Notes from my visit to the instrument maker. They sell gas chromatographs to food, water and forensic labs and want a gantry autosampler for headspace work to go with them. It heats and shakes a closed vial, draws off vapour with a heated syringe and injects it, unattended overnight. About 500 a year. This is a premium product: reliability comes before cost, but it can't be priced as special machinery.

**What it handles**
- Vials 22.5 mm across with steel caps, 79 or 50 mm high over the cap and up to 50 g. At least 55 on board, besides solvent and waste.
- At least five vials heating at once, up to 200 °C, shaken at up to 750 rpm.
- A 2.5 mL gas-tight syringe with a 56 mm needle, kept at up to 150 °C and flushed with gas from a 1/8 inch tube.
- Piercing takes up to 20 N. The needle's tip should give no more than 0.3 mm.
- A vial must cross the full width of the reach in 2.5 s.

**Where it goes**
- It straddles our customer's mounting frame: 596 mm over its side faces, 35 mm high, on the same flat surface. Each side has two M4 threads, 258 mm apart and 18 mm up.
- The inlet is 150 mm in from the frame's left side and 45 mm behind the front thread. Its top is 140 mm above the surface, and the needle must go in 25 mm.
- Room: 1100 mm wide with the operator's terminal, 700 mm deep with everything moving, 800 mm high. The power supply may stand apart.
- No more than 20 kg in all.
- Solvent drips from above.

**Also**
- 230 V mains, 150 W, IEC 61010-1.
- Serial link to a PC; ready and start signals to the chromatograph.
- The needle must not drop when power fails.
- Labs want to shift or remove the stations themselves, and change the syringe from the front without taking the robot apart.

---

**What the work asks of the robot**

Two trays of 4 × 8 pockets at 27 mm pitch hold 64 vials. With a four-place wash rack, a six-place agitator and the inlet to reach as well, the needle gets 658 mm of travel along the beam, 206 mm front to back and 216 mm upright.

The hardest load is piercing. The needle takes 20 N, and the sprung guide round it presses on the cap with up to an estimated 13 N, so 33 N push the needle unit up, at worst 298 mm ahead of the beam's middle.

**An arm that gets out of the way**

A fixed arm with the tower running along it would always stand out in front, over the stations or the frame. I let the whole arm slide through its carriage instead. Drawn back, it uncovers all but the rear row of the trays. The price is room behind: the sweep is 609 mm deep.

A base plate for the stations is the other obvious layout. At 950 × 500 × 8 mm in aluminium it weighs 10 kg and covers the customer's frame. I hang the stations from the beam.

**A beam closed to drips**

The beam is an aluminium box, 80 × 86 mm with 3 mm walls, 828 mm long over its caps. A slot in its top would be simplest for the carriage, but would catch solvent. The carriage therefore leaves through the rear wall.

That slot is 15.7 mm high, and the carriage plate that passes it is 10 mm thick. Bending stress is low: 33 N × 342 mm on a section about 59 × 8 mm gives 18 MPa. Stiffness decides, and aluminium would bend three times as far, so the plate is steel. The slot also costs the beam torsional stiffness.

Hardened 6 mm rods are bonded into the beam, and four grooved rollers run between them. Piercing at full reach loads the front rod most, with 33 × 329 / 62 = 175 N, shared by two rollers. Two rollers sit on eccentric bushes to take out play. The arm runs on the same kind of guide.

**Three axes and a plunger**

One type of gearmotor serves X, Y and Z: 20 W at 4500 rpm is 42 mN m, and 7:1 makes that 0.30 N m, or 0.25 at 85 % efficiency.

- **X:** a screw of 4 mm lead would have to turn at 5250 rpm for 350 mm/s. A toothed belt on a 20-tooth pulley moves 40 mm a turn. Its 30 N need 0.19 N m and accelerate the estimated 4.7 kg at 6 m/s².
- **Y:** a steel rack in the arm and a 17-tooth brass pinion take less room than a belt with its wheels. 28 N × 6.8 mm is 0.19 N m.
- **Z:** a belt again, with a size 12 profile rail. Piercing needs 33 N plus up to 3.9 N of spring surplus: 36.9 × 6.4 mm is 0.24 N m. This is the tightest axis.
- **Plunger:** an 8 W motor with 5.4:1 gives 0.07 N m. A screw of 4 mm lead needs 0.04 N m for 40 N, at 60 % efficiency.

Rubber buffers end the three long travels, and a light barrier gives each its zero.

**Holding the needle up, and finding the vial**

A brake would hold Z without power but adds weight and a circuit. A constant-force spring of 10 N carries the estimated 7.1 N of the Z carriage, or 7.6 N with a vial, at every height. Such springs commonly vary by 10 %: one of 8 N could pull only 7.2 N and let the needle sink onto a hand beneath it, where one of 10 N still pulls 9 N.

Since the caps are steel, a ring magnet on the needle guide lifts the vials, with no gripper to drive. The guide slides up by as much as 39 mm as the needle goes in, and a small solenoid can lock it up, so that a vial can also be carried on the needle. A vial on the magnet clears those in the tray by 6 mm.

**Keeping 150 °C beside magnets**

The syringe lies in an aluminium block with a 40 W cartridge. Glass felt, 2 mm thick, parts the block from its jacket, and a ribbed laminate back parts it from the carriage. Pins and magnets hold the unit, so it comes off by hand. A polycarbonate pane covers the opening in front.

**Shaking a hot block**

A 10 W motor turns an eccentric of 1 mm throw. A fixed pin 52 mm behind it guides the tail of the moving unit, so the block moves 1 mm each way from front to back but swings 2.3 mm to each side. At 750 rpm a block of about 1 kg with vials pulls with up to 1 × 0.0023 × 78.5² = 14 N. The block rolls on four ball units under springs. A stainless tongue, thinned to 3 mm and windowed, drives it and lets little heat back; felt, a bulkhead and a fan protect the motor. The lid needs no motor: a lip under the tower pushes it open and springs shut it.

The block weighs about 0.46 kg empty, so 50 W need some 25 minutes to bring it to 200 °C, before losses.

**Stations that can be moved**

Two L-shaped grooves under the beam take hooked jaws of 7075 aluminium. One M5 hexagon screw draws each clamp up, so a station slides along or comes off with a spanner. The legs are clamped to the same grooves, and their feet stand 597 mm apart inside, astride the frame.

**How 500 a year are made**

Beam, arm, legs, feet, spine, cover, clamps, terminal and supply case are 6063 extrusions, because the dies put rod seats, grooves and screw ports in for nothing. Pans, drawers and cases are cut by laser or punched, and folded. Trays and most blocks are milled from 6061. Only the right beam cap and the tower cap are moulded, in ABS; the left cap carries the terminal and is milled.

Motors, rollers, rail, belts, heaters, valve, display and the 36 V converter are bought.

**Wires through three moving joints**

X, Y and Z each have their driver on the part that carries the motor, so their motor phases cross no moving joint. Flat cables of 1 mm pitch roll in loops through beam, arm and tower, and the gas tube rides on them. The two main boards sit in drawers in the beam's rear wall, ports outward.

Both heaters and a motor together come close to 150 W, so the heaters pause while an axis accelerates.

A stop key on the terminal would act through the processor board and fail with it. The stop is therefore a latching button, whose own contact breaks the coil current of a relay ahead of motors and heaters. It reaches 25 mm behind its panel, too deep for the terminal, so it sits in the supply's front, and the supply must stand within the operator's reach. Once the button is turned free, nothing may move or heat until the operator starts it again; for that the relay needs a self-holding circuit, which isn't in the model yet.

**Putting together and servicing**

Rods go into the beam first, then the carriage from the right end, drives, end plates and drawers. Arm, tower and Z carriage follow, then stations and legs. The X belt is open: its ends are joined outside a hatch in the rear wall, so a worn one is changed with only the caps and the right tray's station off.

To change the syringe, the user lets it cool, lowers Z, lifts the pane, undoes plug, gas fitting and knurled nut, and tilts the unit out through the 42 mm window.

**Against the brief**

- Vials on board: met, 64 for 55, with four wash places for 50 mm vials (taller ones would meet the tower's lip). Heated together: met, six for five.
- 200 °C, 750 rpm and 150 °C at the syringe: provided for, to be tested. Its size: met, 7.3 mm bore over 60 mm is 2.5 mL, with a 56 mm needle.
- Full width in 2.5 s with 50 g: met by calculation, 658 / 350 plus 0.06 s is 1.9 s; the magnet's hold at 6 m/s² is to be tested.
- Tip within 0.3 mm at 20 N: missed at the front tray rows. I estimate 0.65 mm at full reach, and 0.3 mm at the inlet. This is the price of the sliding arm and the slotted beam. Carriage plate, head and guides must be stiffened until the tip, with beam and arm counted in, gives no more than 0.3 mm at full reach, before the dies for beam and arm are ordered.
- Inlet: met; it lies within the X and Y travels, and the tip comes down to 111 mm, 29 mm deep for 25.
- Frame: met, with 1 mm to spare over its 596 mm, 6 mm under the tie rods, and holes at its threads.
- Room: met, 950 × 609 × 694 mm within 1100 × 700 × 800, and 1052 mm wide with the supply beside the terminal.
- Mass: too close to call. I estimate 18.5 kg against 20: robot 9.8, stations 6.6, terminal, supply and leads 2.1. To be weighed; if it is over, the trays must be lightened.
- Drips: top and front of the beam are closed; to be tested. Acetone, for one, attacks the ABS caps, the polycarbonate pane and the agitator's PPSU lid: they must become polypropylene, glass and PEEK. The gaps round the terminal's keys and display need a membrane.
- 230 V: met. 150 W, with the heater pauses: to be tested.
- PC, signals and flush gas: met, with two serial ports, a signal socket and a 1/8 inch fitting.
- No drop without power: met by estimate, 9 N from a weak spring against 7.6 N with a vial; to be tested. A strong one pulls 11 N, and piercing then takes (33 + 3.9) N × 6.4 mm, or 0.24 of the Z motor's 0.25 N m; since the 33 N is partly an estimate, piercing must be tried with such a spring.
- Movable stations: met, by one M5 screw a clamp. Syringe from the front: met, though in several steps.
- IEC 61010-1: to be tested, above all the pane's temperature and the stop button with its relay. The syringe's jacket, near 100 °C, comes out below the tower as Z goes down, and needs a guard or, if the heat there can't be avoided, a hot-surface mark.
- Reliability overnight: not shown. With the power off, a broken spring would drop the needle, so its fatigue life and the flat cables' must be worked out, then proved by an endurance run.
- Cost: not costed; the parts must be priced for 500 a year, and the buyer asked for a limit.

One more weak spot: at full reach the tower should sway at about 16 Hz, not far above the agitator's 12.5 Hz. The stiffening must raise this as well, and it too must be tested.

The changes required above are not yet in the model: it still has the carriage plate, head and guides without the stiffening, the old cap, pane and lid materials, and no terminal membrane, jacket guard or self-holding relay.

design.py (build123d, millimetres) builds the pieces and their assembly, and ends with product, the parts list, where each made piece names the folder of its shop programs. Its other words: bodies: what moves as one, the first standing still; joins: how the copies of a body hold; joints: a tree, each at 0 in the pose drawn; stops: copies that meet at the end of a range; loops: pins that close a linkage; couples: gears, screws, belts and cables; followers: pushed along until they touch; springs: their two ends; cables: drawn only; order: each copy with the way it comes from, and how far; show: about six seconds of the product at work; along: threaded on before the wire is fixed; beside: lies by the product; carries: the load of its use; yearly: how many are made in a year; spec: the ratings, loads, sizes and flows of such a product; drives: what moves each axis; tools: tool points with their payload. Part 1 of 5:

FILE: design.py
"""Gantry autosampler for gas chromatography, with a heated headspace syringe, two vial trays, a wash rack and an agitator."""

import math
from functools import cache

from build123d import *


# ---- Beam. y runs back from its front face, z up from its underside.
beam_l, beam_d, beam_h, beam_wall, beam_z = 796, 80, 86, 3, 277
beam_end, beam_mid = beam_l / 2, beam_d / 2
cap_t, cap_wall, rim_gap, edge_r = 16, 2.5, 0.2, 2
groove_pitch, groove_w, groove_depth = 4, 2, 0.7
beam_grooves = [5 + groove_pitch * k for k in range(4)] + [38 + groove_pitch * k for k in range(12)]
port_inset = 8  # M4 screw ports in the corners
beam_ports = [(y, z) for y in (port_inset, beam_d - port_inset) for z in (port_inset, beam_h - port_inset)]
hook_ys, hook_slot, hook_lip, hook_reach, hook_toe = (25, 64), 13, 3.5, 4, 4  # two L-grooves for the module clamps
slot_z, slot_from = (52.3, 68), -348  # the carriage and its cables leave by the rear wall
hatch_x, hatch_l, hatch_top, key_hole_d, belt_notch = 112, 110, 74, 7, (24, 69)  # ways to the belt's joint, the carriage's screws and the belt's wheels
cable_deck_xs, cable_deck_z, cable_deck_t, deck_ledge = (-358, 30), 33.5, 1, (3, 1.5)
drawer_xs, drawer_window, drawer_zs, drawer_screw = (-262, -62), 170, (11.7, 32), (89, 26)  # board drawers
plate_t, plate_inset = 5, 2.8  # end plates under the caps
cap_screws = [(y, z) for y in (20, 60) for z in (16, 72)]

# ---- Roller guides of X and Y: LFR50/8-6 rollers on 6 mm rods
rod_d, rod_lip, rod_seat = 6, 1.2, 6.2  # the rods are bonded into extruded seats
roller_d, roller_w, roller_bore, roller_ring, roller_reach = 24, 11, 8, 11.5, 14
bush_flange, bush_bore, bush_throw, bush_flats = 2.5, 5.1, 0.4, 10
x_rod_z, x_rod_ys, x_roller_x = 47, (9, 71), 29
y_rod_x, y_roller_ys = 29, (16, 69)

# ---- Gearmotors and belt drives: GT2 belt, 20-tooth pulleys
motor_d, motor_pilot, motor_holes, motor_lid = 32, 12, 13, 4
shaft_d, shaft_l, shaft_flat = 5, 18, 2
pulley_r, pulley_teeth, pulley_d, pulley_hub, pulley_face, pulley_lift = 6.1, 20, 16, 5.5, 9.5, 0.5
belt_w, belt_t, belt_pitch, tooth_w, tooth_depth = 9, 0.65, 2, 1.2, 0.8  # the belt's back, and the grooves that take its teeth
belt_lift = pulley_lift + pulley_hub + pulley_face / 2
idler_l, idler_lift = 13, 4
shelf_l, shelf_w, shelf_t, shelf_screw, shelf_fittings, motor_reach = 42, 37, 8, 14, 14, 20.9
clamp_l, clamp_screw, clamp_plate_t, clamp_rebate = 28, (7, -8.5), 3, 0.55
buffer_d, buffer_l, z_buffer_d, z_buffer_l = 10, 10, 8, 6  # at full speed and peak force X presses its buffer in by 3.9, Y by 3 and Z by 2
sensor_t, sensor_lens, fork_root, vane_l, vane_room = 5, 11, 4.5, 8.5, (4, 3)  # a vane runs on into a hole behind its sensor while the buffer gives
x_shelf_z, x_idler_x, idler_gap = 64, 381, 4
pull_screw, push_screw_z, x_buffer, x_vane_z = (5.5, 63.5), 58, (18, 60), x_shelf_z - shelf_t / 2
belt_block_half, belt_block_t, belt_block_screw, carrier_half, carrier_d, carrier_screw = 14.5, 6, (7, 2.5), 17, 15, (13.5, 57)
x_belt_y = beam_mid + pulley_r

# ---- Cross carriage
tower_x = 182
carriage_half, carriage_t, carriage_ys, tail_half, tail_y = 38, 10, (12, 68), 33, 134
carriage_z = x_rod_z + roller_w / 2 + bush_flange
head_half, head_ys, head_t, head_z, cheek_y, cheek_gap = 26, (6, 108), 12, 87.5, 82, 22
head_top = head_z + head_t
head_screw_x, head_screw_ys, head_dowel_y = 21.25, (92.5, 103.5), 98
boss_half, boss_h, boss_ys = 22, 14.5, (78, 86)  # lifts the Y motor to the rack
head_rib_half, head_rib_root, rack_key_d = 2, 5.5, 8  # a rib runs from the boss between the rollers, and a driver passes beside it
riser_step = 8  # keeps the rising cables and the gas tube 3 from the arm's rod seat
y_motor_y, head_buffer_x, head_sensor_x = 97, -21, 9
module, pinion_teeth, pinion_hub, pinion_face, backlash = 0.8, 17, 5.5, 8, 0.06
pinion_r = module * pinion_teeth / 2
post_size, post_screw_x, post_roof, riser_notch, lead_window = (32, 18, 15.5), 11.5, (42, 1.5), (84, 102), (40, (112, 124))
channel_half, channel_ys, channel_depth, tube_branch = 10.5, (48, 88.5), 2, 4.5  # the flat cables and the gas tube leave the beam in the plate's underside
channel_cover_ys, channel_cover_t, channel_screw = (60.5, 82.5), 1, (13.5, 65)
carriage_board_size, carriage_board_y, carriage_spacer = (60, 50), 108, 10
carriage_board_holes = [(25.5, -20.5), (25.5, 20.5), (-25.5, 20.5), (-25.5, 1)]
guard_t, guard_z, guard_screw_y = 1, 39, 118

# ---- Cross arm. y runs back from the tower, z up from its lower edges.
arm_w, arm_h, arm_l, arm_wall, arm_roof, arm_r, arm_cap_t = 72, 55, 328, 3.5, 4.5, 4, 3
arm_y, arm_z = -72, 90
y_rod_z = head_top + bush_flange + roller_w / 2 - arm_z
arm_ports = [(x, z) for x in (-28.5, 28.5) for z in (27.5, 47.5)]
rack_z = head_top + boss_h + pulley_lift + pinion_hub - arm_z
rack_w, rack_ys, rack_screw_x, rack_screw_ys = 10, (90, 318), 12, (114, 206, 298)
arm_key_y, spanner_slot = 80, (44, 4)  # key and spanner reach each eccentric here

# ---- Tower. y runs back from its rear face, z up from its lower edge.
tower_w, tower_d, tower_h, tower_z, tower_wall, tower_cap_t = 74, 68, 423, 268, 2, 3
tower_bevel, tower_groove_pitch, tower_grooves = (7, 12), 3, 19
window_w, window_zs, window_r = 42, (14, 211), 7
pane_w, pane_t, pane_zs, pane_gap, knob_neck, felt_size = 49, 2, (8, 226), 0.6, 6, (40, 10)
knob_z, pane_y = window_zs[0] + knob_neck / 2, tower_wall + pane_gap - tower_d
tower_ports = [(x, -61) for x in (-28, 28)]
spine_t, spine_half = 5, 34.7
rail_w, rail_h, rail_z, rail_l, rail_pitch, rail_stack = 12, 8, 22, 270, 25, 13  # size 12 profile rail
rail_holes = [rail_z + 10 + rail_pitch * k for k in range(11)]
rail_screws = [rail_holes[k] for k in (0, 2, 4, 6, 7, 10)]
block_w, block_l, block_holes = 27, 45, 10
foot_block_t, foot_block_h, foot_block_screws, cover_screw = 11, 20, (11, 7), (-11.5, 10)
lip_t, lip_h = 3, 7  # pushes the agitator's lid open
z_shelf_x, z_motor_z, z_tension, z_idler_z, z_buffer_x, z_buffer_y = 16, 403, 1.5, 10, 10.5, -6
z_sensor_x, z_vane_x, top_stop_size, top_stop_screw = 20, 19, (26, 11, 10), 8
spine_slot, spine_cable_z, tape_xs, tape_zs, tape_t = ((-23.5, -6.2), 7), 137, (-28, -6.2), (152, 286), 0.25
tube_d, tube_groove, tube_mouth = 1.6, (-7.7, -3.7), 1.3  # the gas tube snaps into the spine, below the rail block's path
tower_board_size, tower_board_at, tower_board_holes = (50, 70), (-9, 347), (20.5, 31)
reel_d, reel_w, reel_flange, reel_x, post_d = 32, 12, 2, -2, 4
reel_cord = 400  # 305 are out at the lower stop

# ---- Z carriage. y runs back from its front face, z up from its lower edge.
slide_z, slide_h, slide_t, slide_plate, slide_half, slide_pad = 104, 188, 14, 5, 14.5, 105
slide_y = -(spine_t + rail_stack + slide_t)
needle_y, screw_y, block_z, belt_arm_z = -16, 1, 150.5, 139
way_half, way_depth, way_from, way_neck, way_tee = 6.1, 7, 93, 3.5, (9, 11.6)  # the drive block's T-slot
magnet_zs, holder_pins, ear_x, ear_zs = (20, 84), (10, 14), -26, (50, 100)
lock_z, heater_socket = 91, (-13, 108)
contact_z, contact_slit = 57, (6, 1.8)  # the yoke clears the slit after 1.9 of lift, with the needle's tip still 2.1 inside the nose
guide_rod_x, guide_rod_y, guide_rod_d, cord_x, cord_d = 10, 9.5, 3, -20, 3
bush_block_h, bush_block_zs, bush_screw_x, yoke_t = 10, (0, 46), 5, 6
lower_guide_z, lower_guide_t, upper_guide_z, upper_guide_t = -49, 6, -26, 4
ring_d, ring_h, nose_d, vial_magnet = 19, 10, 6, (14, 8, 3)
needle_hole, nose_land = 1, 6
heater_w, heater_d, heater_h, heater_z = 36, 23, 92, 4
back_t, air_gap, back_ribs, gas_z = 3, 2, ((32, 40), (50, 56), (90, 96)), 70.5
jacket_t, heater_felt_t, jacket_screw = 1, 2, (-2.5, 93)  # the hot block lies in felt inside its jacket
heater_rear = -back_t - air_gap
core_half, core_d = heater_w / 2 - jacket_t - heater_felt_t, heater_d - jacket_t - heater_felt_t
band_w, band_t, band_z = 10, 0.5, 53
heater_bores, back_screws, retainer_screws, retainer_t = (11, -9.5), (11, 36), (8.5, -22), 1.5
cartridge_l, cartridge_play, cartridge_screw_z, gas_at = 50, 0.04, 60, (-11, -16)
seal_d, seal_w, seal_zs, gas_groove = 12.1, 2, (66, 75), 3  # grooves for two O-rings 9.5 x 1.5, and for the gas between them
barrel_d, barrel_bore, flange_d, flange_t, needle_l, needle_d = 9.7, 7.3, 14, 2.5, 56, 0.64  # 2.5 mL gas-tight syringe
barrel_nose, barrel_floor, plunger_l, button_t, plunger_drawn, plunger_stroke = 1, 8, 95, 3, 10, 65  # drawn past the 60 mm scale, it opens the gas port
drive_h, ledge_t, grip_h, grip_fork, grip_top, knurl_h = 20, 6, 17, 3, 5, 4
drive_z = slide_h - drive_h - plunger_stroke + plunger_drawn
screw_d, screw_lead, nut_d, nut_l, nut_screw_z = 6, 4, 9, 16, 12
phead_h, phead_screws, phead_motor_x, phead_keeper_x, phead_recess, phead_pilot = 31, (13.5, 8.5), 14.5, 6.8, 2, 7
phead_front, phead_fittings, coupling_l, journal_l = screw_y - 10, (13.5, (6, 20)), 15.5, 16.5
slide_board_size, slide_board_at, slide_spacer = (25, 56), (-21.5, 218), 5

# ---- Clamps, legs and feet
clamp_w, clamp_h, clamp_ys, jaw_w, jaw_t, jaw_gap = 22, 14, (8, 78), 14, 8, 0.5
clamp_floor = clamp_h - jaw_t - 2 * jaw_gap
jaw_screw_ys, strut_top_ys, strut_screw_ys = (33, 54), (8, 47), (16, 40)
foot_dowel_y, tie_rises = 28.3, (0, 5)  # the rear rod stands up into its groove
leg_xs, leg_w, leg_d, leg_bevel, leg_wall, tie_x = (-375, 235), 30, 64, 4.5, 2, -5
foot_h, foot_t, foot_flange, foot_flange_l, foot_ys, pad_t, pad_l = 58, 6, 5, 70, (-247, 35), 1.5, 24
left_blade_x, left_toe_h, right_blade_x, right_toe_h = 8, 31, 1, 37
left_root_r, right_root_r = 5, 1.5
leg_h = beam_z - foot_h

# ---- Trays and wash rack
tray_xs, tray_y, tray_pitch, tray_grid, tray_h, pocket_d, pocket_depth = (-5, 142), -158.5, 27, (4, 8), 27, 23.3, 24  # pockets for 22.5 mm vials
tray_w, tray_l = tray_pitch * tray_grid[0], tray_pitch * tray_grid[1]
tray_rib, tray_rib_zs = 3, (13, 16)
tray_lead, tray_key = 1.5, (tray_pitch, 3 * tray_pitch)  # a lead-in for the ears, and the pin that lets a tray in one way only
holder_z, holder_w, holder_ys, holder_h, holder_t, holder_r = 155, 130, (-279, 18), 10, 1.5, 1.5
bridge_l, bridge_w, bridge_h = 18, 3, 3
bridge_gap = bridge_w / 2 + 0.3
bridges = [(x, tray_y - tray_l / 2 - bridge_gap, 0) for x in (-39, 39)] + [(s * (tray_w / 2 + bridge_gap), y, 90) for s in (-1, 1) for y in (-245, -85)] + [(0, tray_y + tray_l / 2 + bridge_gap, 0)]
pan_rail, pan_rail_x, pan_rail_ys = (20, 8), 52, (-275, 14)  # under the pan
strut_t, strut_x, strut_foot_ys, strut_foot_screws = 8, 57, (-45, 12), (-34, 2)
wash_x, wash_w, wash_ys, wash_z, wash_h, wash_pitch, wash_first = -95, 26, (-156, -48), 174, 46, 26, -63
wash_tail, wash_tail_h, wash_lip, wash_screw_ys = -4, 16, 5, (-36, -14)

# ---- Agitator. z runs up from the top of its shelf.
agitator_x, agitator_z = 310, 130
stage_w, stage_ys, stage_t, stage_screw_ys = 114, (-112, 74), 22, (-8, 44)
hanger_t, hanger_front, hanger_knee, bar_t, bar_clamp_x = 5, -22, 104, 8, 34
hanger_top = beam_z - clamp_h - agitator_z
case_w, case_ys, case_h, case_t, case_r, case_lift = 100, (-104, 72), 100, 1, 1, 1
case_half = (case_ys[1] - case_ys[0]) / 2
case_side_screws, case_gland = (20, 68), (-31, 30)
fan_size, fan_t, fan_holes, fan_z, air_windows = 40, 10, 16, 38, ((23, 33), (-6, 16))
bulkhead_y, bulkhead_foot, bulkhead_screw_x, bulkhead_notch = -21, (33, -9), 26, 22
felt_t, felt_h, end_felt_l, side_felt_l = 4, 64, 90, 74
case_feet, case_foot_t, base_t = [(x, y) for x in (-28, 28) for y in (-92, 30)], 2, 6
base_top = case_foot_t + base_t
lid_t, lid_travel, tab_w, tab_h, tab_t, tab_screw_x = 8, 89, 20, 35, 2, 5
deck_t, key_w, key_l, key_screw = 4, 12, 20, 6
lid_spring_x, lid_spring_y, lid_spring_d, lid_spring_wire, lid_groove, spring_seat = 44.5, -97, 5, 0.4, (6.2, 5.6), (4.6, 5)
key_y = case_ys[1] - case_t - lid_travel - key_l / 2
pillar_ys, pillar_low, pillar_high = (-14, 46), 55, 30
pillars = [(x, y) for x in (-40, 40) for y in pillar_ys]
shaker_y, shaker_throw, shaker_pin_y, index_x = 5, 1, 57, 27
weight_r, crank_d, crank_l, crank_groove = 22, 10, 8, (9.6, 5.3, 1.1)  # the groove takes a circlip DIN 471 10 x 1
oven_spring_d, oven_spring_wire, oven_spring_seat = 9.5, 0.9, (10, 1.5)  # two stand round the heads of the tongue's screws, in seats under the deck
shaker_z = base_top + pillar_low
oven_half, oven_ys, oven_h, oven_rows, oven_pocket, glide_h, wear_t = 41, (-95.5, -29.5), 58, (-82, -56), 55, 7, 1
oven_glides = [(x, y) for x in (-37, 37) for y in (-89, -33)]
oven_places = [(k * tray_pitch, y) for k in (-1, 0, 1) for y in oven_rows]
wear_screws = [(s * tray_pitch / 2, sum(oven_rows) / 2) for s in (-1, 1)]
spacer_d, spacer_bore, spacer_h = 22.8, 14, 29.5  # brings a 46 mm vial to the height of one of 75.5
tongue_t, tongue_screws, oven_heaters, oven_heater_d, lead_holes = 6, (15.5, -35), (28, -36.5), 6.5, (7, 32)
tongue_half, tongue_front, tongue_neck, tongue_neck_t = 20, -41, (-29, -16), 3
strip_y, strip_h, strip_screw_x = 30, 7, 18
oven_top = base_top + glide_h + wear_t + oven_h

# ---- Terminal. x and y lie in its face, z points at the user.
terminal_x, terminal_w, terminal_h, terminal_d, terminal_lean = -486, 100, 175, 26, 28
cheek_t, terminal_wall, terminal_bar, panel_t, panel_sink = 4, 2, 5, 1.5, 1.5
terminal_half = terminal_w / 2 - cheek_t
terminal_ports = [(y, -13) for y in (-82, 82)]
screen, screen_y, key_d = (63, 65), 36, 12
keys = [(19.5 * (k - 1.5), -14.5) for k in range(4)] + [(x, -38.5) for x in (-32, 32)]
dial_y, dial_d, dial_h, dial_z, dial_centre, dimple_at = -43.5, 42, 11.5, -0.5, 16, (-3, -14)
terminal_posts, terminal_post_h = [(x, y) for x in (-38.5, 38.5) for y in (-64, -26.5, 68)], 14
terminal_board_w, terminal_board_ys, cord_exit = 86, (-70, 76), (-4, -20)
trimmer_at = (-30, -5)  # a driver sets the display's contrast through the back
arm_rod_d, arm_rod_at, spigot_d, spigot_l, arm_rod_l = 12, (9, 8), 8, 10, 94
mount_size, mount_y, mount_screws = (44, 40, 18), -12, (12, 13)

# ---- Boards and their drawers
board_t, drawer_t, drawer_z, drawer_half, drawer_tray, drawer_top, drawer_front, drawer_post = 1.6, 1.5, 12, 93, 82, 37, 14, 4
board_ys, motor_board_xs, processor_board_xs, board_hole_ys = (15.5, 79.5), (-80, 80), (-80, 50), (20.5, 60)
motor_board_holes = [(x, y) for x in (-75, 0, 75) for y in board_hole_ys]
processor_board_holes = [(x, y) for x in (-75, 45) for y in board_hole_ys]
board_top = drawer_z + drawer_post + board_t
power_x, aux_x, jack_x, serial_xs, signal_x, valve_at = -62, 40, -62, (-36, 0), 32, (66, 22.5)

# ---- Flat cables of 1 mm pitch: their lanes and their sockets' places on the boards
beam_cores, arm_cores, slide_cores, ribbon_w = (14, 15), (12, 11), 14, 42
trough_y, lane_x, loop_x, riser_y = 39.7, -15.5, -26, 93
clip_w, narrow_clip_w, wide_clip_w, clip_h, clip_back = 17.5, 14.5, 25.5, 4.4, 0.8
beam_socket_x, beam_socket_ys, x_plug_xs, ribbon_sockets = 38, (21, 31), (-22, -42), ((66, 44), (-42, 22))
carriage_socket_ys, carriage_socket_xs, carriage_plug_xs = (89, 98), (-23, -15), (-6, 13)
tower_socket_zs, tower_loop_socket, z_motor_plug, z_home_plug = (318, 327), (-12, 341), (-9, 372), (0, 321)
slide_socket, slide_plug_x, slide_plug_zs = (-13.5, 230), -26, (195, 202, 209, 216)

# ---- Supply
supply_at, supply_turn, supply_w, supply_h, supply_l, supply_wall, supply_plate, supply_foot = (-562, 82), 3, 130, 74, 215, 2.4, 2, 4
supply_ports = [(x, z) for x in (-60, 60) for z in (5, 69)]
lamp_at, fuse_at, lead_at, stop_at = (-30, 24), (2, 29), (23, 26), (-42, 50)
inlet_at, inlet_size, earth_at, converter_screws, converter_y = (-15, 48), (48, 28), (35, 48), (70, 148), 30  # IEC C14
inlet_ear, inlet_flange, case_earth_y, tooth_washer_t = 29, 2.5, 200, 0.5

x_range = (shelf_l + buffer_l + carriage_half - beam_end - tower_x, beam_end - buffer_l - carriage_half - tower_x)
y_range = (head_ys[1] + buffer_l - arm_y - arm_l, head_ys[0] - buffer_l - arm_y)
z_range = (foot_block_h + z_buffer_l - slide_z - block_z + block_l / 2, 10)
top_stop_z = slide_z + block_z + block_l / 2 + z_range[1] + z_buffer_l
z_sensor = (z_sensor_x, slide_z + belt_arm_z + z_range[1] + sensor_lens)
pane_travel = window_zs[1] - window_zs[0] - knob_neck
guide_travel, lock_travel = 39, 4
guide_gap = upper_guide_z - lower_guide_z - lower_guide_t

# ---- Metric screws: pitch, clearance hole, and head diameter of ISO 4762 and ISO 7380
PITCH = {2.5: 0.45, 3: 0.5, 4: 0.7, 5: 0.8, 8: 1.25}
CLEAR = {2.5: 2.9, 3: 3.4, 4: 4.5, 5: 5.5}
CAP_HEAD, BUTTON_HEAD = {2.5: 4.5, 3: 5.5, 4: 7, 5: 8.5}, {2.5: 4.7, 3: 5.7, 4: 7.6, 5: 9.5}
TIGHT = 0.02  # what a seat for a pressed pin or ring is reamed under its size
UP, DOWN, LEFT, RIGHT, FRONT, BACK = (0, 0, 1), (0, 0, -1), (-1, 0, 0), (1, 0, 0), (0, -1, 0), (0, 1, 0)
ON, SIDES = (Align.CENTER, Align.CENTER, Align.MIN), (-1, 1)
CUT = Mode.SUBTRACT


# ======== Features. Each acts on the part or sketch that is being built.

def seat(point, out, along=None):
    """A place at point whose z points along out."""
    return Plane(origin=point, z_dir=out, x_dir=along).location


def block(xs, ys, zs, mode=Mode.ADD):
    with Locations((min(xs), min(ys), min(zs))):
        Box(*(abs(b - a) for a, b in (xs, ys, zs)), align=Align.MIN, mode=mode)


def boss(d, zs, at=(0, 0), mode=Mode.ADD):
    with Locations((*at, min(zs))):
        Cylinder(d / 2, abs(zs[1] - zs[0]), align=ON, mode=mode)


def patch(us, vs, mode=Mode.ADD, r=0):
    with Locations((sum(us) / 2, sum(vs) / 2)):
        size = abs(us[1] - us[0]), abs(vs[1] - vs[0])
        RectangleRounded(*size, r, mode=mode) if r else Rectangle(*size, mode=mode)


def outline(points, mode=Mode.ADD):
    twice_area = sum(a[0] * b[1] - a[1] * b[0] for a, b in zip(points, points[1:] + points[:1]))
    Polygon(*(points if twice_area > 0 else points[::-1]), align=None, mode=mode)


def corners(sketch, points):
    return [v for v in sketch.vertices() if any(math.dist((v.X, v.Y), p) < 0.01 for p in points)]


def screw_port(at, m, opens):
    """An extruded port at the tap's core size, open toward the angle given."""
    with Locations(at):
        Circle((m - PITCH[m]) / 2, mode=CUT)
        Rectangle(1.5 * m, 0.4 * m, rotation=opens, align=(Align.MIN, Align.CENTER), mode=CUT)


def hole(points, into, d, depth, pointed=False):
    with Locations(*[seat(p, into) for p in points]):
        Cylinder(d / 2, depth, align=ON, mode=CUT)
        if pointed:
            with Locations((0, 0, depth)):
                Cone(d / 2, 0, 0.3 * d, align=ON, mode=CUT)


def tapped(points, into, m, depth, spare=3):
    """A blind thread, with its core hole some pitches deeper."""
    hole(points, into, m - PITCH[m], depth + spare * PITCH[m], pointed=True)
    hole(points, into, m, depth)


def funnel(points, into, d):
    with Locations(*[seat(p, into) for p in points]):
        Cone(d / 2, 0, d / 2, align=ON, mode=CUT)


def countersunk(points, into, m, depth):
    hole(points, into, CLEAR[m], depth)
    funnel(points, into, 2.24 * m)


def counterbored(points, into, m, depth, sunk):
    hole(points, into, CLEAR[m], depth)
    hole(points, into, CAP_HEAD[m] + 0.5, sunk)


def reamed(points, into, d, depth, lead=0.3):
    hole(points, into, d, depth)
    funnel(points, into, d + 2 * lead)


def blind_reamed(points, into, d, depth):
    """The drill goes on past the reamer."""
    hole(points, into, d, depth + 0.5)
    hole(points, into, d - 0.2, depth + 1.5, pointed=True)


def tooth_grooves(centre, across):
    """Grooves for the teeth under a belt clamp, in a sketch whose x runs along the belt."""
    with Locations((centre, sum(across) / 2)), GridLocations(belt_pitch, 1, clamp_l // belt_pitch, 1):
        RectangleRounded(tooth_w, abs(across[1] - across[0]), tooth_w / 2 - 0.05)


def turned(profile):
    """The solid that a profile of (radius, z) sweeps about z."""
    with BuildPart() as part:
        with BuildSketch(Plane.XZ):
            outline(profile)
        revolve(axis=Axis.Z)
    return part.part


def folded(points, t, r):
    """The section of a folded strip whose outside runs through points, turning left at each."""
    with BuildSketch() as section:
        with BuildLine():
            FilletPolyline(*points, radius=r + t)
            offset(amount=t, side=Side.LEFT)
        make_face()
    return section.sketch


# ======== Beam

def beam_section():
    inner_ys, inner_zs, groove_top = (beam_wall, beam_d - beam_wall), (beam_wall, beam_h - beam_wall), hook_lip + hook_toe + 0.5
    with BuildSketch() as section:
        patch((0, beam_d), (0, beam_h), r=edge_r)
        patch(inner_ys, inner_zs, CUT)
        for z in beam_grooves:
            outline([(0, z - groove_w / 2), (groove_depth, z - groove_w / 4), (groove_depth, z + groove_w / 4), (0, z + groove_w / 2)], CUT)
        for y, wall, way in zip(x_rod_ys, inner_ys, (1, -1)):  # rod seats and the cable deck's ledges
            patch((wall, y + way * rod_lip), (x_rod_z - 5, x_rod_z + 5))
            patch((wall, wall + way * deck_ledge[0]), (cable_deck_z - deck_ledge[1], cable_deck_z))
            with Locations((y, x_rod_z)):
                Circle(rod_seat / 2, mode=CUT)
        for y in hook_ys:  # the flat cables' trough lies between these two
            patch((y - hook_slot - 2, y + hook_reach + 2), (1, groove_top + 2.5), r=1)
        for y, z in beam_ports:
            sy, sz = (1 if y < beam_mid else -1), (1 if z < beam_h / 2 else -1)
            patch((y - sy * 6, y + sy * 3.6), (z - sz * 6, z + sz * 3.6), r=1)
            screw_port((y, z), 4, 90 * sz)
        for y in hook_ys:
            patch((y - hook_slot, y), (0, groove_top), CUT)
            outline([(y, hook_lip - 1), (y + 1, hook_lip), (y + hook_reach, hook_lip), (y + hook_reach, groove_top), (y, groove_top)], CUT)
    return Plane.YZ * section.sketch


@cache
def make_beam():
    with BuildPart() as part:
        extrude(beam_section(), beam_end, both=True)
        with BuildSketch(Plane.XZ.offset(-beam_d)):
            patch((slot_from, beam_end + 10), slot_z, r=5)
            patch((hatch_x - hatch_l / 2, hatch_x + hatch_l / 2), (slot_z[0] + 2, hatch_top), r=3.5)
            for x in drawer_xs:
                patch((x - drawer_window / 2, x + drawer_window / 2), drawer_zs, r=3.5)
        extrude(amount=beam_wall, mode=CUT)
        hole([(x + s * drawer_screw[0], beam_d, drawer_screw[1]) for x in drawer_xs for s in SIDES], FRONT, 3, beam_wall)
        hole([(tower_x + s * carrier_screw[0], carrier_screw[1], hook_lip) for s in SIDES], UP, key_hole_d, 10)  # they serve the eccentrics' screws too
        for s in SIDES:
            hole([(s * beam_end, y, z) for y, z in beam_ports], (-s, 0, 0), 4, 13)
    return part.part


@cache
def make_cable_deck():
    """Carries the flat cables' moving run, and keeps the boards' leads from the rollers"""
    with BuildPart() as part:
        block(cable_deck_xs, (beam_wall + 0.4, beam_d - beam_wall - 0.4), (0, cable_deck_t))
    return part.part


@cache
def make_end_plate():
    """Carries the motor shelf at one end of the beam and the idler block at the other"""
    with BuildPart() as part:
        with BuildSketch(Plane.YZ):
            patch((plate_inset, beam_d - plate_inset), (plate_inset, beam_h - plate_inset), r=3.5)
            patch((14, beam_d - 14), (23, 50), CUT, r=4)
            patch((beam_mid - belt_notch[0] / 2, beam_mid + belt_notch[0] / 2), (belt_notch[1], beam_h + 10), CUT, r=3)
        extrude(amount=-plate_t)
        countersunk([(-plate_t, y, z) for y, z in beam_ports], RIGHT, 4, plate_t)
        countersunk([(-plate_t, beam_mid + s * shelf_screw, x_shelf_z - shelf_t / 2) for s in SIDES], RIGHT, 3, plate_t)
        hole([(-plate_t, y, z) for y, z in cap_screws + [(beam_d - x_buffer[0], x_buffer[1])]], RIGHT, 3, plate_t)
        hole([(-plate_t, beam_mid + s * pull_screw[0], pull_screw[1]) for s in SIDES], RIGHT, CLEAR[4], plate_t)
        hole([(-plate_t, beam_mid, push_screw_z)], RIGHT, 4, plate_t)
    return part.part


@cache
def make_left_cap():
    with BuildPart() as part:
        with BuildSketch(Plane.YZ):
            patch((0, beam_d), (0, beam_h), r=edge_r)
        extrude(amount=-cap_t)
        with BuildSketch(Plane.YZ):  # room for the end plate
            patch((cap_wall, beam_d - cap_wall), (cap_wall, beam_h - cap_wall), r=3.5)
        extrude(amount=-(plate_t + 0.3), mode=CUT)
        with BuildSketch(Plane.YZ):
            patch((7, beam_d - 7), (23, 65), r=5)
        extrude(amount=-(cap_t - 3), mode=CUT)
        counterbored([(-cap_t, y, z) for y, z in cap_screws], RIGHT, 3, cap_t, 8)
        reamed([(-cap_t, *arm_rod_at)], RIGHT, spigot_d, cap_t - plate_t)
        hole([(spigot_l / 2 - cap_t, arm_rod_at[0], 0)], UP, 4, arm_rod_at[1])
    return part.part


@cache
def make_right_cap():
    """A moulded shell whose four cups stand on the end plate."""
    cup_floor, height = plate_t - rim_gap, cap_t - rim_gap
    with BuildPart() as part:
        with BuildSketch(Plane.YZ):
            patch((0, beam_d), (0, beam_h), r=edge_r)
        extrude(amount=height, taper=1)
        fillet(part.edges().group_by(Axis.X)[-1], 1)
        with BuildSketch(Plane.YZ):
            patch((cap_wall, beam_d - cap_wall), (cap_wall, beam_h - cap_wall), r=1)
        hollow = extrude(amount=height - cap_wall, taper=1, mode=Mode.PRIVATE)
        add(hollow.fillet(0.7, hollow.edges().group_by(Axis.X)[-1]), mode=CUT)
        with Locations(*[seat((cup_floor, y, z), RIGHT) for y, z in cap_screws]):
            Cone(5, 5.2, height - cup_floor - 1, align=ON)
        with Locations(*[seat((height - 8, y, z), RIGHT) for y, z in cap_screws]):
            Cone(3.1, 3.25, 8, align=ON, mode=CUT)
        hole([(height, y, z) for y, z in cap_screws], LEFT, CLEAR[3], height)
    return part.part


# ======== Belt drives of X and Z

@cache
def make_motor_shelf():
    with BuildPart() as part:
        block((0, shelf_l), (-shelf_w / 2, shelf_w / 2), (-shelf_t, 0))
        hole([(motor_reach, 0, -shelf_t)], UP, motor_d + 1, shelf_t - motor_lid)
        reamed([(motor_reach, 0, 0)], DOWN, motor_pilot, motor_lid)
        countersunk([(motor_reach, s * motor_holes, 0) for s in SIDES], DOWN, 3, motor_lid)
        tapped([(0, s * shelf_screw, -shelf_t / 2) for s in SIDES], RIGHT, 3, 8)
        tapped([(shelf_l, s * shelf_fittings, -shelf_t / 2) for s in SIDES], LEFT, 3, 6)
        hole([(shelf_l, shelf_fittings - sensor_lens, -shelf_t / 2)], LEFT, *vane_room, pointed=True)
    return part.part


@cache
def make_idler_block():
    """Two screws pull it toward the end plate to tension the belt; a third pushes back and locks it."""
    back, top = beam_end - idler_gap - x_idler_x, x_shelf_z + idler_lift
    with BuildPart() as part:
        block((-7, back), (-10, 10), (-12, 0))
        tapped([(back, s * pull_screw[0], pull_screw[1] - top) for s in SIDES], LEFT, 4, 15)
        hole([(0, 0, 0)], DOWN, 3, 12)
    return part.part


belt_rise = x_shelf_z + belt_lift - carriage_z - carriage_t


@cache
def make_belt_block():
    """Stands inside the X belt's loop; seven teeth of each of the belt's ends lie in its rear face. y = 0 is that face."""
    with BuildPart() as part:
        block((-belt_block_half, belt_block_half), (-belt_block_t, 0), (0, belt_rise + belt_w / 2))
        with BuildSketch(Plane.XZ):
            tooth_grooves(0, (belt_rise - belt_w / 2 - 0.8, belt_rise + belt_w))
        extrude(amount=tooth_depth, mode=CUT)
        hole([(s * belt_block_screw[0], 0, belt_block_screw[1]) for s in SIDES], FRONT, CLEAR[2.5], belt_block_t)
    return part.part


@cache
def make_belt_carrier():
    """The belt block is screwed to it outside the beam, with the belt's ends between them; it is then screwed to the carriage from below."""
    ends, top = (-carrier_half, carrier_half), belt_rise + belt_w / 2
    with BuildPart() as part:
        block(ends, (0, carrier_d), (0, top))
        block(ends, (0, clamp_rebate), (belt_rise - belt_w / 2 - 0.3, top), CUT)
        tapped([(s * belt_block_screw[0], 0, belt_block_screw[1]) for s in SIDES], BACK, 2.5, 7.5)
        tapped([(s * carrier_screw[0], carrier_screw[1] - x_belt_y, 0) for s in SIDES], UP, 3, 7.5)
    return part.part


@cache
def make_belt_clamp():
    """Presses on the Z belt's back, and keeps its teeth in their grooves."""
    ends = (-clamp_l / 2, clamp_l / 2)
    with BuildPart() as part:
        block(ends, (-12.5, belt_w / 2), (0, clamp_plate_t))
        block(ends, (-belt_w / 2 - 0.3, belt_w / 2), (0, clamp_rebate), CUT)
        hole([(s * clamp_screw[0], clamp_screw[1], 0) for s in SIDES], UP, CLEAR[3], clamp_plate_t)
    return part.part


# ======== Cross carriage

def roller_places(fixed, eccentric, travel):
    """The middles of the plain and the eccentric rollers, and the screws of all four."""
    return fixed, eccentric, fixed + [(x + bush_throw * travel[0], y + bush_throw * travel[1]) for x, y in eccentric]


x_rollers = roller_places(*[[(s * x_roller_x, y) for s in SIDES] for y in (x_rod_ys[0] + roller_reach, x_rod_ys[1] - roller_reach)], (1, 0))
y_rollers = roller_places(*[[(s * (y_rod_x - roller_reach), y) for y in y_roller_ys] for s in SIDES], (0, 1))
head_screws = [(s * head_screw_x, y) for s in SIDES for y in head_screw_ys]
head_dowels = [(s * head_screw_x, head_dowel_y) for s in SIDES]
carrier_pin = (belt_block_half + 1.5, x_belt_y - 1.5)  # block and carrier lie against it, with their screws in line
x_vane_y, guard_front = beam_mid + shelf_fittings - sensor_lens, carriage_board_y - carriage_board_size[1] / 2
carriage_board_posts = [(x, carriage_board_y + y) for x, y in carriage_board_holes]
guard_screws = [((s * tail_half, guard_screw_y), (s, 0, 0)) for s in SIDES] + [((0, tail_y), BACK)]


def motor_bay():
    """Room for the Y motor, open to the rear."""
    with BuildSketch() as bay:
        with Locations((0, y_motor_y + 10)):
            SlotCenterToCenter(20, motor_d + 1, rotation=90)
    return bay.sketch


@cache
def make_carriage_plate():
    """Its tail leaves the beam, carries the head and roofs the carriage's board. It is of steel, to be stiff within the slot's height."""
    with BuildPart() as part:
        with BuildSketch() as plan:
            patch((-carriage_half, carriage_half), carriage_ys, r=2)
            patch((-tail_half, tail_half), (beam_mid, tail_y), r=2)
            patch((19, carriage_half + 10), (beam_mid - 11, beam_mid + 11), CUT, r=2)  # passes the idler block
            patch((-tail_half - 10, -head_half), riser_notch, CUT, r=2)  # the arm's cables rise here
            patch((-lead_window[0] / 2, lead_window[0] / 2), lead_window[1], CUT, r=3)  # over the plugs of motor and sensor
            fillet(corners(plan, [(s * tail_half, carriage_ys[1]) for s in SIDES]), 2.5)
        extrude(amount=carriage_t)
        with BuildSketch() as channel:  # its branch takes the gas tube to the riser
            patch((-channel_half, channel_half), channel_ys, r=2.2)
            patch((-tail_half, 0), (channel_ys[1] - tube_branch, channel_ys[1]))
            fillet(corners(channel, [(-channel_half, channel_ys[1] - tube_branch)]), 5)
        extrude(amount=channel_depth, mode=CUT)
        hole([(s * channel_screw[0], channel_screw[1], 0) for s in SIDES], UP, 3, carriage_t)
        hole([(x, y, 0) for x, y in x_rollers[2]], UP, 5, carriage_t)
        countersunk([(s * post_screw_x, beam_mid, carriage_t) for s in SIDES], DOWN, 3, carriage_t)
        hole([(s * carrier_screw[0], carrier_screw[1], 0) for s in SIDES], UP, CLEAR[3], carriage_t)
        hole([(x, y, 0) for x, y in head_screws], UP, CLEAR[4], carriage_t)
        hole([(x, y, 0) for x, y in carriage_board_posts], UP, 3, carriage_t)
        reamed([(x, y, carriage_t) for x, y in (*head_dowels, carrier_pin)], DOWN, 3 - TIGHT, carriage_t)
        hole([(-carriage_half, x_vane_y, x_vane_z - carriage_z)], RIGHT, 3 - TIGHT, 9, pointed=True)
        for point, out in guard_screws:
            tapped([(*point, carriage_t / 2)], -Vector(out), 3, 6)
    return part.part


@cache
def make_cable_post():
    """Hangs under the carriage and holds the flat cables' moving end; its roof keeps their loop from the rollers."""
    with BuildPart() as part:
        Box(*post_size, align=ON)
        block((0, post_roof[0]), (-post_size[1] / 2, post_size[1] / 2), (0, post_roof[1]))
        tapped([(s * post_screw_x, 0, post_size[2]) for s in SIDES], DOWN, 3, 7.5)
    return part.part


@cache
def make_channel_cover():
    """Shuts the cables' channel where it passes over the rear rod and the slot's edge."""
    half = channel_screw[0] + 3.5
    with BuildPart() as part:
        with BuildSketch():
            patch((-half, half), channel_cover_ys, r=2)
            with Locations(*[(s * channel_screw[0], channel_screw[1]) for s in SIDES]):
                Circle(CLEAR[3] / 2, mode=CUT)
        extrude(amount=channel_cover_t)
    return part.part


@cache
def make_carriage_guard():
    """A folded tray under the carriage's board."""
    half, back, top, fold = tail_half + guard_t, tail_y + guard_t, carriage_z + carriage_t - 1, 2 * guard_t
    with BuildPart() as part:
        extrude(Plane.XZ.offset(-guard_front) * folded([(-half, top), (-half, guard_z), (half, guard_z), (half, top)], guard_t, guard_t), back - fold - guard_front, dir=BACK)
        extrude(Plane.YZ * folded([(guard_front, guard_z), (back, guard_z), (back, top)], guard_t, guard_t), half - fold, both=True)
        for point, out in guard_screws:
            hole([(*point, carriage_z + carriage_t / 2)], out, CLEAR[3], guard_t)
    return part.part


@cache
def make_carriage_head():
    """Reaches forward over the beam and carries the arm's rollers; the motor stands in its boss, close under the rack. z = 0 is the rollers' face."""
    foot = carriage_z + carriage_t - head_top
    with BuildPart() as part:
        block((-head_half, head_half), head_ys, (-head_t, 0))
        block((-head_half, head_half), (cheek_y, head_ys[1]), (foot, 0))
        block((-cheek_gap / 2, cheek_gap / 2), (cheek_y, y_motor_y), (foot, -head_t), CUT)
        with BuildSketch() as plan:
            side = [(head_rib_half, y_roller_ys[0]), (head_rib_half, boss_ys[0]), (boss_half, boss_ys[1]), (boss_half, head_ys[1])]
            outline([(s * x, y) for s in SIDES for x, y in side[::s]])
            fillet(corners(plan, [(s * head_rib_half, boss_ys[0]) for s in SIDES]), head_rib_root)
        extrude(amount=boss_h)
        with BuildSketch():
            patch((-head_half - 10, -boss_half), (boss_ys[0], head_ys[1] + 10), r=5.5)
        extrude(amount=-riser_step, mode=CUT)
        extrude(Pos(0, 0, foot) * motor_bay(), boss_h - motor_lid - foot, mode=CUT)
        reamed([(0, y_motor_y, boss_h)], DOWN, motor_pilot, motor_lid)
        countersunk([(s * motor_holes, y_motor_y, boss_h) for s in SIDES], DOWN, 3, motor_lid)
        hole([(x, y, 0) for x, y in y_rollers[2]], DOWN, 5, head_t)
        hole([(rack_screw_x, arm_y + rack_screw_ys[0], 0)], DOWN, rack_key_d, head_t)  # a driver reaches the rack's screw here
        tapped([(x, y, foot) for x, y in head_screws], UP, 4, 11.5)
        hole([(x, y, foot) for x, y in head_dowels], UP, 3.1, 7, pointed=True)
        tapped([(x, head_ys[0], -head_t / 2) for x in (head_buffer_x, head_sensor_x)], BACK, 3, 6)
        hole([(head_sensor_x - sensor_lens, head_ys[0], -head_t / 2)], BACK, *vane_room, pointed=True)
        tapped([(head_screw_x, head_ys[1], -head_t / 2)], FRONT, 3, 6)
    return part.part


def bush_blank():
    r, top = roller_bore / 2 - 0.005, bush_flange + roller_w - 0.2
    return turned([(0, 0), (roller_ring / 2, 0), (roller_ring / 2, bush_flange), (r, bush_flange), (r, top - 0.3), (r - 0.3, top), (0, top)])


@cache
def make_roller_bush():
    with BuildPart() as part:
        add(bush_blank())
        hole([(0, 0, 0)], UP, bush_bore, 15)
    return part.part


@cache
def make_eccentric_bush():
    """With the carriage on its rods, it is turned by its hexagon until that neither rocks nor sticks; only then is its screw done up."""
    with BuildPart() as part:
        add(bush_blank())
        hole([(bush_throw, 0, 0)], UP, bush_bore, 15)
        with BuildSketch():  # two of the flats stand square to the throw, so that the spanner comes straight through its slot
            Circle(roller_ring)
            RegularPolygon(bush_flats / 2, 6, major_radius=False, rotation=30, mode=CUT)
        extrude(amount=bush_flange, mode=CUT)
    return part.part


@cache
def make_pinion():
    pressure = math.radians(20)
    base, tip, root = pinion_r * math.cos(pressure), pinion_r + module, pinion_r - 1.25 * module
    involute = lambda r: math.tan(math.acos(base / r)) - math.acos(base / r)
    half = lambda r: math.degrees((math.pi * module - 2 * backlash) / (4 * pinion_r) + involute(pinion_r) - involute(max(r, base)))
    radii = [base + (tip - base) * (k / 4) ** 2 for k in range(5)]
    flank = lambda s: [Vector(r, 0).rotate(Axis.Z, s * half(r)) for r in radii]
    with BuildPart() as part:
        with BuildSketch():
            with BuildLine():
                feet = [Vector(root - 0.2, 0).rotate(Axis.Z, s * half(base)) for s in SIDES]
                Spline(flank(-1))
                Spline(flank(1))
                ThreePointArc(flank(-1)[-1], (tip, 0), flank(1)[-1])
                Polyline(flank(1)[0], feet[1], feet[0], flank(-1)[0])
            make_face()
        tooth = extrude(amount=pinion_face, dir=UP, mode=Mode.PRIVATE)
        boss(2 * root, (pinion_hub, pinion_hub + pinion_face))
        with Locations((0, 0, pinion_hub)), PolarLocations(0, pinion_teeth):
            add(tooth)
        boss(11, (0, pinion_hub))
        reamed([(0, 0, 0)], UP, shaft_d, pinion_hub + pinion_face)
        hole([(6, 0, pinion_hub / 2)], LEFT, 3, 6)
    return part.part


# ======== Cross arm

def arm_section():
    half, inner = arm_w / 2, arm_w / 2 - arm_wall
    with BuildSketch() as section:
        patch((-half, half), (0, arm_h))
        fillet(section.vertices().group_by(Axis.Y)[-1], arm_r)
        patch((-inner, inner), (-5, arm_h - arm_roof), CUT, r=1.5)
        for s in SIDES:  # rod seats
            patch((s * (y_rod_x - rod_lip), s * inner), (y_rod_z - 5, y_rod_z + 5))
            with Locations((s * y_rod_x, y_rod_z)):
                Circle(rod_seat / 2, mode=CUT)
        for x, z in arm_ports:
            s = math.copysign(1, x)
            patch((x - s * 3.5, s * (inner + 1)), (z - 3.5, z + 3.5 if z < arm_h - 10 else arm_h - 1.5), r=1)
            screw_port((x, z), 4, 90 + 90 * s)
        patch((rack_screw_x - 3.5, rack_screw_x + 6), (rack_z + pinion_face, rack_z + pinion_face + 6))  # the rack's ledge
        patch((rack_screw_x + 3, rack_screw_x + 6), (rack_z + pinion_face, arm_h - 1))
    return Plane.XZ * section.sketch


@cache
def make_arm():
    with BuildPart() as part:
        extrude(arm_section(), arm_l, dir=BACK)
        hole([(x, 0, z) for x, z in arm_ports], BACK, 4, 13)
        hole([(x, arm_l, z) for x, z in arm_ports], FRONT, 4, 13)
        hole([(rack_screw_x, y, rack_z + pinion_face) for y in rack_screw_ys], UP, 3, 6)
        hole([(y_rod_x - roller_reach, arm_key_y, arm_h)], DOWN, 4.5, arm_h)
        with BuildSketch(Plane.YZ.offset(arm_w / 2)):
            with Locations((arm_key_y, head_top + bush_flange - arm_z - spanner_slot[1] / 2 + 0.3)):
                SlotOverall(*spanner_slot)
        extrude(amount=-arm_wall, mode=CUT)
    return part.part


@cache
def make_arm_cap():
    with BuildPart() as part:
        with BuildSketch(Plane.XZ) as face:
            patch((-arm_w / 2, arm_w / 2), (0, arm_h))
            fillet(face.vertices().group_by(Axis.Y)[-1], arm_r)
        extrude(amount=-arm_cap_t)
        countersunk([(x, arm_cap_t, z) for x, z in arm_ports], FRONT, 4, arm_cap_t)
    return part.part


@cache
def make_rack():
    """x = 0 is its pitch line and y = 0 the gap that the pinion stands in"""
    ys = [y + arm_y - y_motor_y for y in rack_ys]
    pitch, slope = math.pi * module, math.tan(math.radians(20))
    gap = lambda x: pitch / 4 + backlash / 2 - x * slope
    with BuildPart() as part:
        with BuildSketch():
            patch((-module, rack_w - module), ys)
            with Locations(*[(0, k * pitch) for k in range(math.floor(ys[0] / pitch), math.ceil(ys[1] / pitch) + 1)]):
                outline([(x, s * gap(x)) for x, s in ((-module, -1), (1.25 * module, -1), (1.25 * module, 1), (-module, 1))], CUT)
        extrude(amount=pinion_face)
        hole([(rack_screw_x - pinion_r, y + arm_y - y_motor_y, 0) for y in rack_screw_ys], UP, CLEAR[3], pinion_face)
    return part.part


# ======== Tower

tower_board_posts = [(tower_board_at[0] + a * tower_board_holes[0], tower_board_at[1] + b * tower_board_holes[1]) for a in SIDES for b in SIDES]
spine_screws = [(x, z + beam_z + arm_z - tower_z) for x, z in arm_ports]
top_stop_screws = [(z_buffer_x + s * top_stop_screw, top_stop_z + top_stop_size[2] / 2) for s in SIDES]
z_belt_y, spine_clip_z = -spine_t - motor_reach, rail_z + rail_l + 6
y_vane = (head_sensor_x - sensor_lens, beam_z + head_top - head_t / 2 - tower_z)


def tower_plan(inset=0):
    half, (across, along) = tower_w / 2, tower_bevel
    with BuildSketch() as plan:
        outline([(half, 0), (-half, 0), (-half, along - tower_d), (across - half, -tower_d), (half - across, -tower_d), (half, along - tower_d)])
        offset(amount=-inset, kind=Kind.INTERSECTION) if inset else fillet(plan.vertices(), 1)
    return plan.sketch


def cover_section():
    inner = tower_w / 2 - tower_wall
    with BuildSketch() as section:
        add(tower_plan())
        add(tower_plan(tower_wall), mode=CUT)
        patch((-inner, inner), (-5, 1), CUT)
        for s in SIDES:  # two ribs a side slide on the spine's edges
            patch((s * (inner - 2), s * inner), (-1.5, 0))
            patch((s * (inner - 2), s * inner), (-spine_t - 1.8, -spine_t - 0.3))
        for x, y in tower_ports:
            s = math.copysign(1, x)
            outline([(x - s * 3, y + 3), (x + s * 6.5, y + 3), (x + s * 1.5, y - 5.5), (x - s * 3, y - 5.5)])
            patch((s * (pane_w / 2 - 2), x - s * 2), (pane_y + pane_t + 0.05, pane_y + pane_t + 1.35))  # the pane slides before this lip
            screw_port((x, y), 3, 90 + 45 * s)
        with Locations((0, -tower_d)), GridLocations(tower_groove_pitch, 1, tower_grooves, 1):
            outline([(-0.8, 0), (0.8, 0), (0.3, 0.4), (-0.3, 0.4)], CUT)
    return section.sketch


@cache
def make_tower_cover():
    with BuildPart() as part:
        extrude(cover_section(), tower_h, dir=UP)
        with BuildSketch(Plane.XZ.offset(tower_d)):
            patch((-window_w / 2, window_w / 2), window_zs, r=window_r)
        extrude(amount=-tower_wall, mode=CUT)
        hole([(x, y, tower_h) for x, y in tower_ports], DOWN, 3, 9)
        hole([(-tower_w / 2, *cover_screw)], RIGHT, CLEAR[3], tower_wall)
    return part.part

@cache
def make_window_pane():
    """A tinted polycarbonate guard before the syringe heater; it is pushed up by its knob, and stays on its felt."""
    with BuildPart() as part:
        with BuildSketch(Plane.XZ):
            patch((-pane_w / 2, pane_w / 2), pane_zs, r=2)
            with Locations((0, knob_z)):
                Circle(1.6, mode=CUT)
        extrude(amount=-pane_t)
    return part.part


@cache
def make_tower_cap():
    with BuildPart() as part:
        extrude(tower_plan(), tower_cap_t, dir=UP)
        fillet(part.edges().group_by(Axis.Z)[-1], 0.8)
        countersunk([(x, y, tower_cap_t) for x, y in tower_ports], DOWN, 3, tower_cap_t)
    return part.part


def spine_section():
    with BuildSketch() as section:
        patch((-spine_half, spine_half), (-spine_t, -1.8))
        patch((2 - spine_half, spine_half - 2), (-spine_t, 0))
        patch((tube_groove[0] - tube_mouth / 2, tube_groove[0] + tube_mouth / 2), (-spine_t, tube_groove[1]), CUT)
        with Locations(tube_groove):
            Circle(tube_d / 2 + 0.1, mode=CUT)
    return section.sketch


@cache
def make_spine():
    """The tower's back, which carries all that is in it"""
    threads = [(0, z) for z in rail_screws] + [(s * foot_block_screws[0], foot_block_screws[1]) for s in SIDES] + [*top_stop_screws, z_sensor]
    with BuildPart() as part:
        extrude(spine_section(), tower_h, dir=UP)
        hole([(x, -spine_t, z) for x, z in threads], BACK, 3, spine_t)
        countersunk([(x, -spine_t, z) for x, z in spine_screws], BACK, 4, spine_t)
        hole([(x, -spine_t, z) for x, z in tower_board_posts], BACK, 4.2, spine_t)
        hole([(y_vane[0], -spine_t, y_vane[1])], BACK, 3 - TIGHT, spine_t)
        hole([(tube_groove[0], -spine_t, spine_clip_z + 8)], BACK, 6, 2.5)  # the gas tube leaves its groove
        with BuildSketch(Plane.XZ):  # the flat cables' way, and slots in which the motor is drawn up to tension the belt
            patch(spine_slot[0], (spine_cable_z - spine_slot[1] / 2, spine_cable_z + spine_slot[1] / 2), r=2.2)
            with Locations(*[(z_shelf_x - shelf_t / 2, z_motor_z + s * shelf_screw) for s in SIDES]):
                SlotCenterToCenter(2 * z_tension, CLEAR[3], rotation=90)
        extrude(amount=spine_t, mode=CUT)
    return part.part


@cache
def make_foot_block():
    """Closes the rail's lower end, and carries the idler, a buffer, the cover's screw and the lip. y = 0 lies on the spine."""
    cheek = z_shelf_x + idler_lift
    with BuildPart() as part:
        with BuildSketch():
            patch((2.2 - spine_half, spine_half - 2.2), (-foot_block_t, 0))
            patch((-spine_half, 0), (-foot_block_t, -2.3))
        extrude(amount=foot_block_h)
        block((slide_half + 1, cheek), (-motor_reach - 5, 0), (0, z_idler_z + 7))
        block((-spine_half, spine_half - 2.2), (-foot_block_t, lip_t - foot_block_t), (-lip_h, 0))
        countersunk([(s * foot_block_screws[0], -foot_block_t, foot_block_screws[1]) for s in SIDES], BACK, 3, foot_block_t)
        tapped([(-z_buffer_x, z_buffer_y, foot_block_h)], DOWN, 3, 6)
        hole([(cheek, -motor_reach, z_idler_z)], LEFT, 3, cheek - slide_half - 1)
        tapped([(-spine_half, cover_screw[0] + spine_t, cover_screw[1])], RIGHT, 3, 7)
    return part.part


@cache
def make_top_stop():
    """Closes the rail's upper end, and holds a buffer end-on to the rail block. y = 0 lies on the spine"""
    w, t, h = top_stop_size
    with BuildPart() as part:
        block((-w / 2, w / 2), (-t, 0), (0, h))
        countersunk([(s * top_stop_screw, -t, h / 2) for s in SIDES], BACK, 3, t)
        hole([(0, z_buffer_y, 0)], UP, 3, h)
    return part.part


# ======== Z carriage and plunger drive

block_screws = [(a * block_holes, block_z + b * block_holes) for a in SIDES for b in SIDES]
bush_screws = [(s * bush_screw_x, z + bush_block_h / 2) for z in bush_block_zs for s in SIDES]
z_belt_x = z_shelf_x + belt_lift
slide_board_posts, balancer_post = [(-phead_fittings[0], z) for z in phead_fittings[1]], (phead_fittings[0], phead_fittings[1][0])


@cache
def make_z_carriage():
    arm, top, (low, high) = z_belt_x + belt_w / 2, heater_w / 2, [belt_arm_z + s * (clamp_l / 2 + 0.5) for s in SIDES]
    with BuildPart() as part:
        with BuildSketch(Plane.XZ) as face:
            outline([(-slide_half, 0), (slide_half, 0), (slide_half, low), (arm, low), (arm, high), (top, high), (top, slide_h), (-top, slide_h),
                     (-top, ear_zs[1]), (ear_x - 6, ear_zs[1]), (ear_x - 6, ear_zs[0]), (-slide_half, ear_zs[0])])
            fillet(corners(face, [(slide_half, low), (top, high), (-top, ear_zs[1]), (-slide_half, ear_zs[0])]), 3.5)
        extrude(amount=-slide_t)
        block((-40, 40), (slide_plate, slide_t), (0, slide_pad), CUT)
        block((top + 3.5, 40), (slide_t - 4, slide_t), (0, slide_h), CUT)  # the belt's slack run passes here
        with BuildSketch(Plane.XZ):
            patch((-way_half, way_half), (way_from, slide_h + 10), r=way_half - 0.1)
        extrude(amount=-way_depth, mode=CUT)
        block((-way_neck, way_neck), (way_depth, way_tee[0]), (slide_pad, slide_h), CUT)
        block((-way_half, way_half), way_tee, (slide_pad, slide_h), CUT)
        with BuildSketch(Plane((0, 0, 0), UP, BACK)):
            tooth_grooves(belt_arm_z, (z_belt_x - belt_w / 2 - 0.8, z_belt_x + belt_w))
        extrude(amount=tooth_depth, mode=CUT)
        counterbored([(x, 0, z) for x, z in block_screws], BACK, 3, slide_t, 5)
        countersunk([(x, 0, z) for x, z in bush_screws], BACK, 3, slide_plate)
        hole([(0, 0, z) for z in magnet_zs], BACK, 10.1, 3)
        reamed([(s * holder_pins[0], 0, holder_pins[1]) for s in SIDES], BACK, 3 - TIGHT, slide_plate)
        hole([(z_vane_x, 0, belt_arm_z)], BACK, 3 - TIGHT, slide_t)
        hole([(-8, 0, 34), (8, 0, 34), (0, 0, 68)], BACK, 9, slide_plate)
        hole([(z_belt_x + clamp_screw[1], 0, belt_arm_z + s * clamp_screw[0]) for s in SIDES], BACK, 3, slide_t)
        hole([(ear_x, 0, contact_z + sensor_lens)], BACK, 3, slide_plate)
        with BuildSketch(Plane.XZ):
            with Locations((ear_x, contact_z)):
                SlotOverall(*contact_slit)
        extrude(amount=-slide_plate, mode=CUT)
        tapped([(heater_socket[0], 0, heater_socket[1])], BACK, 3, 6.5)
        hole([(ear_x, 0, lock_z)], BACK, 8, slide_plate)
        tapped([(s * phead_screws[0], phead_screws[1], slide_h) for s in SIDES], DOWN, 3, 8.5)
    return part.part
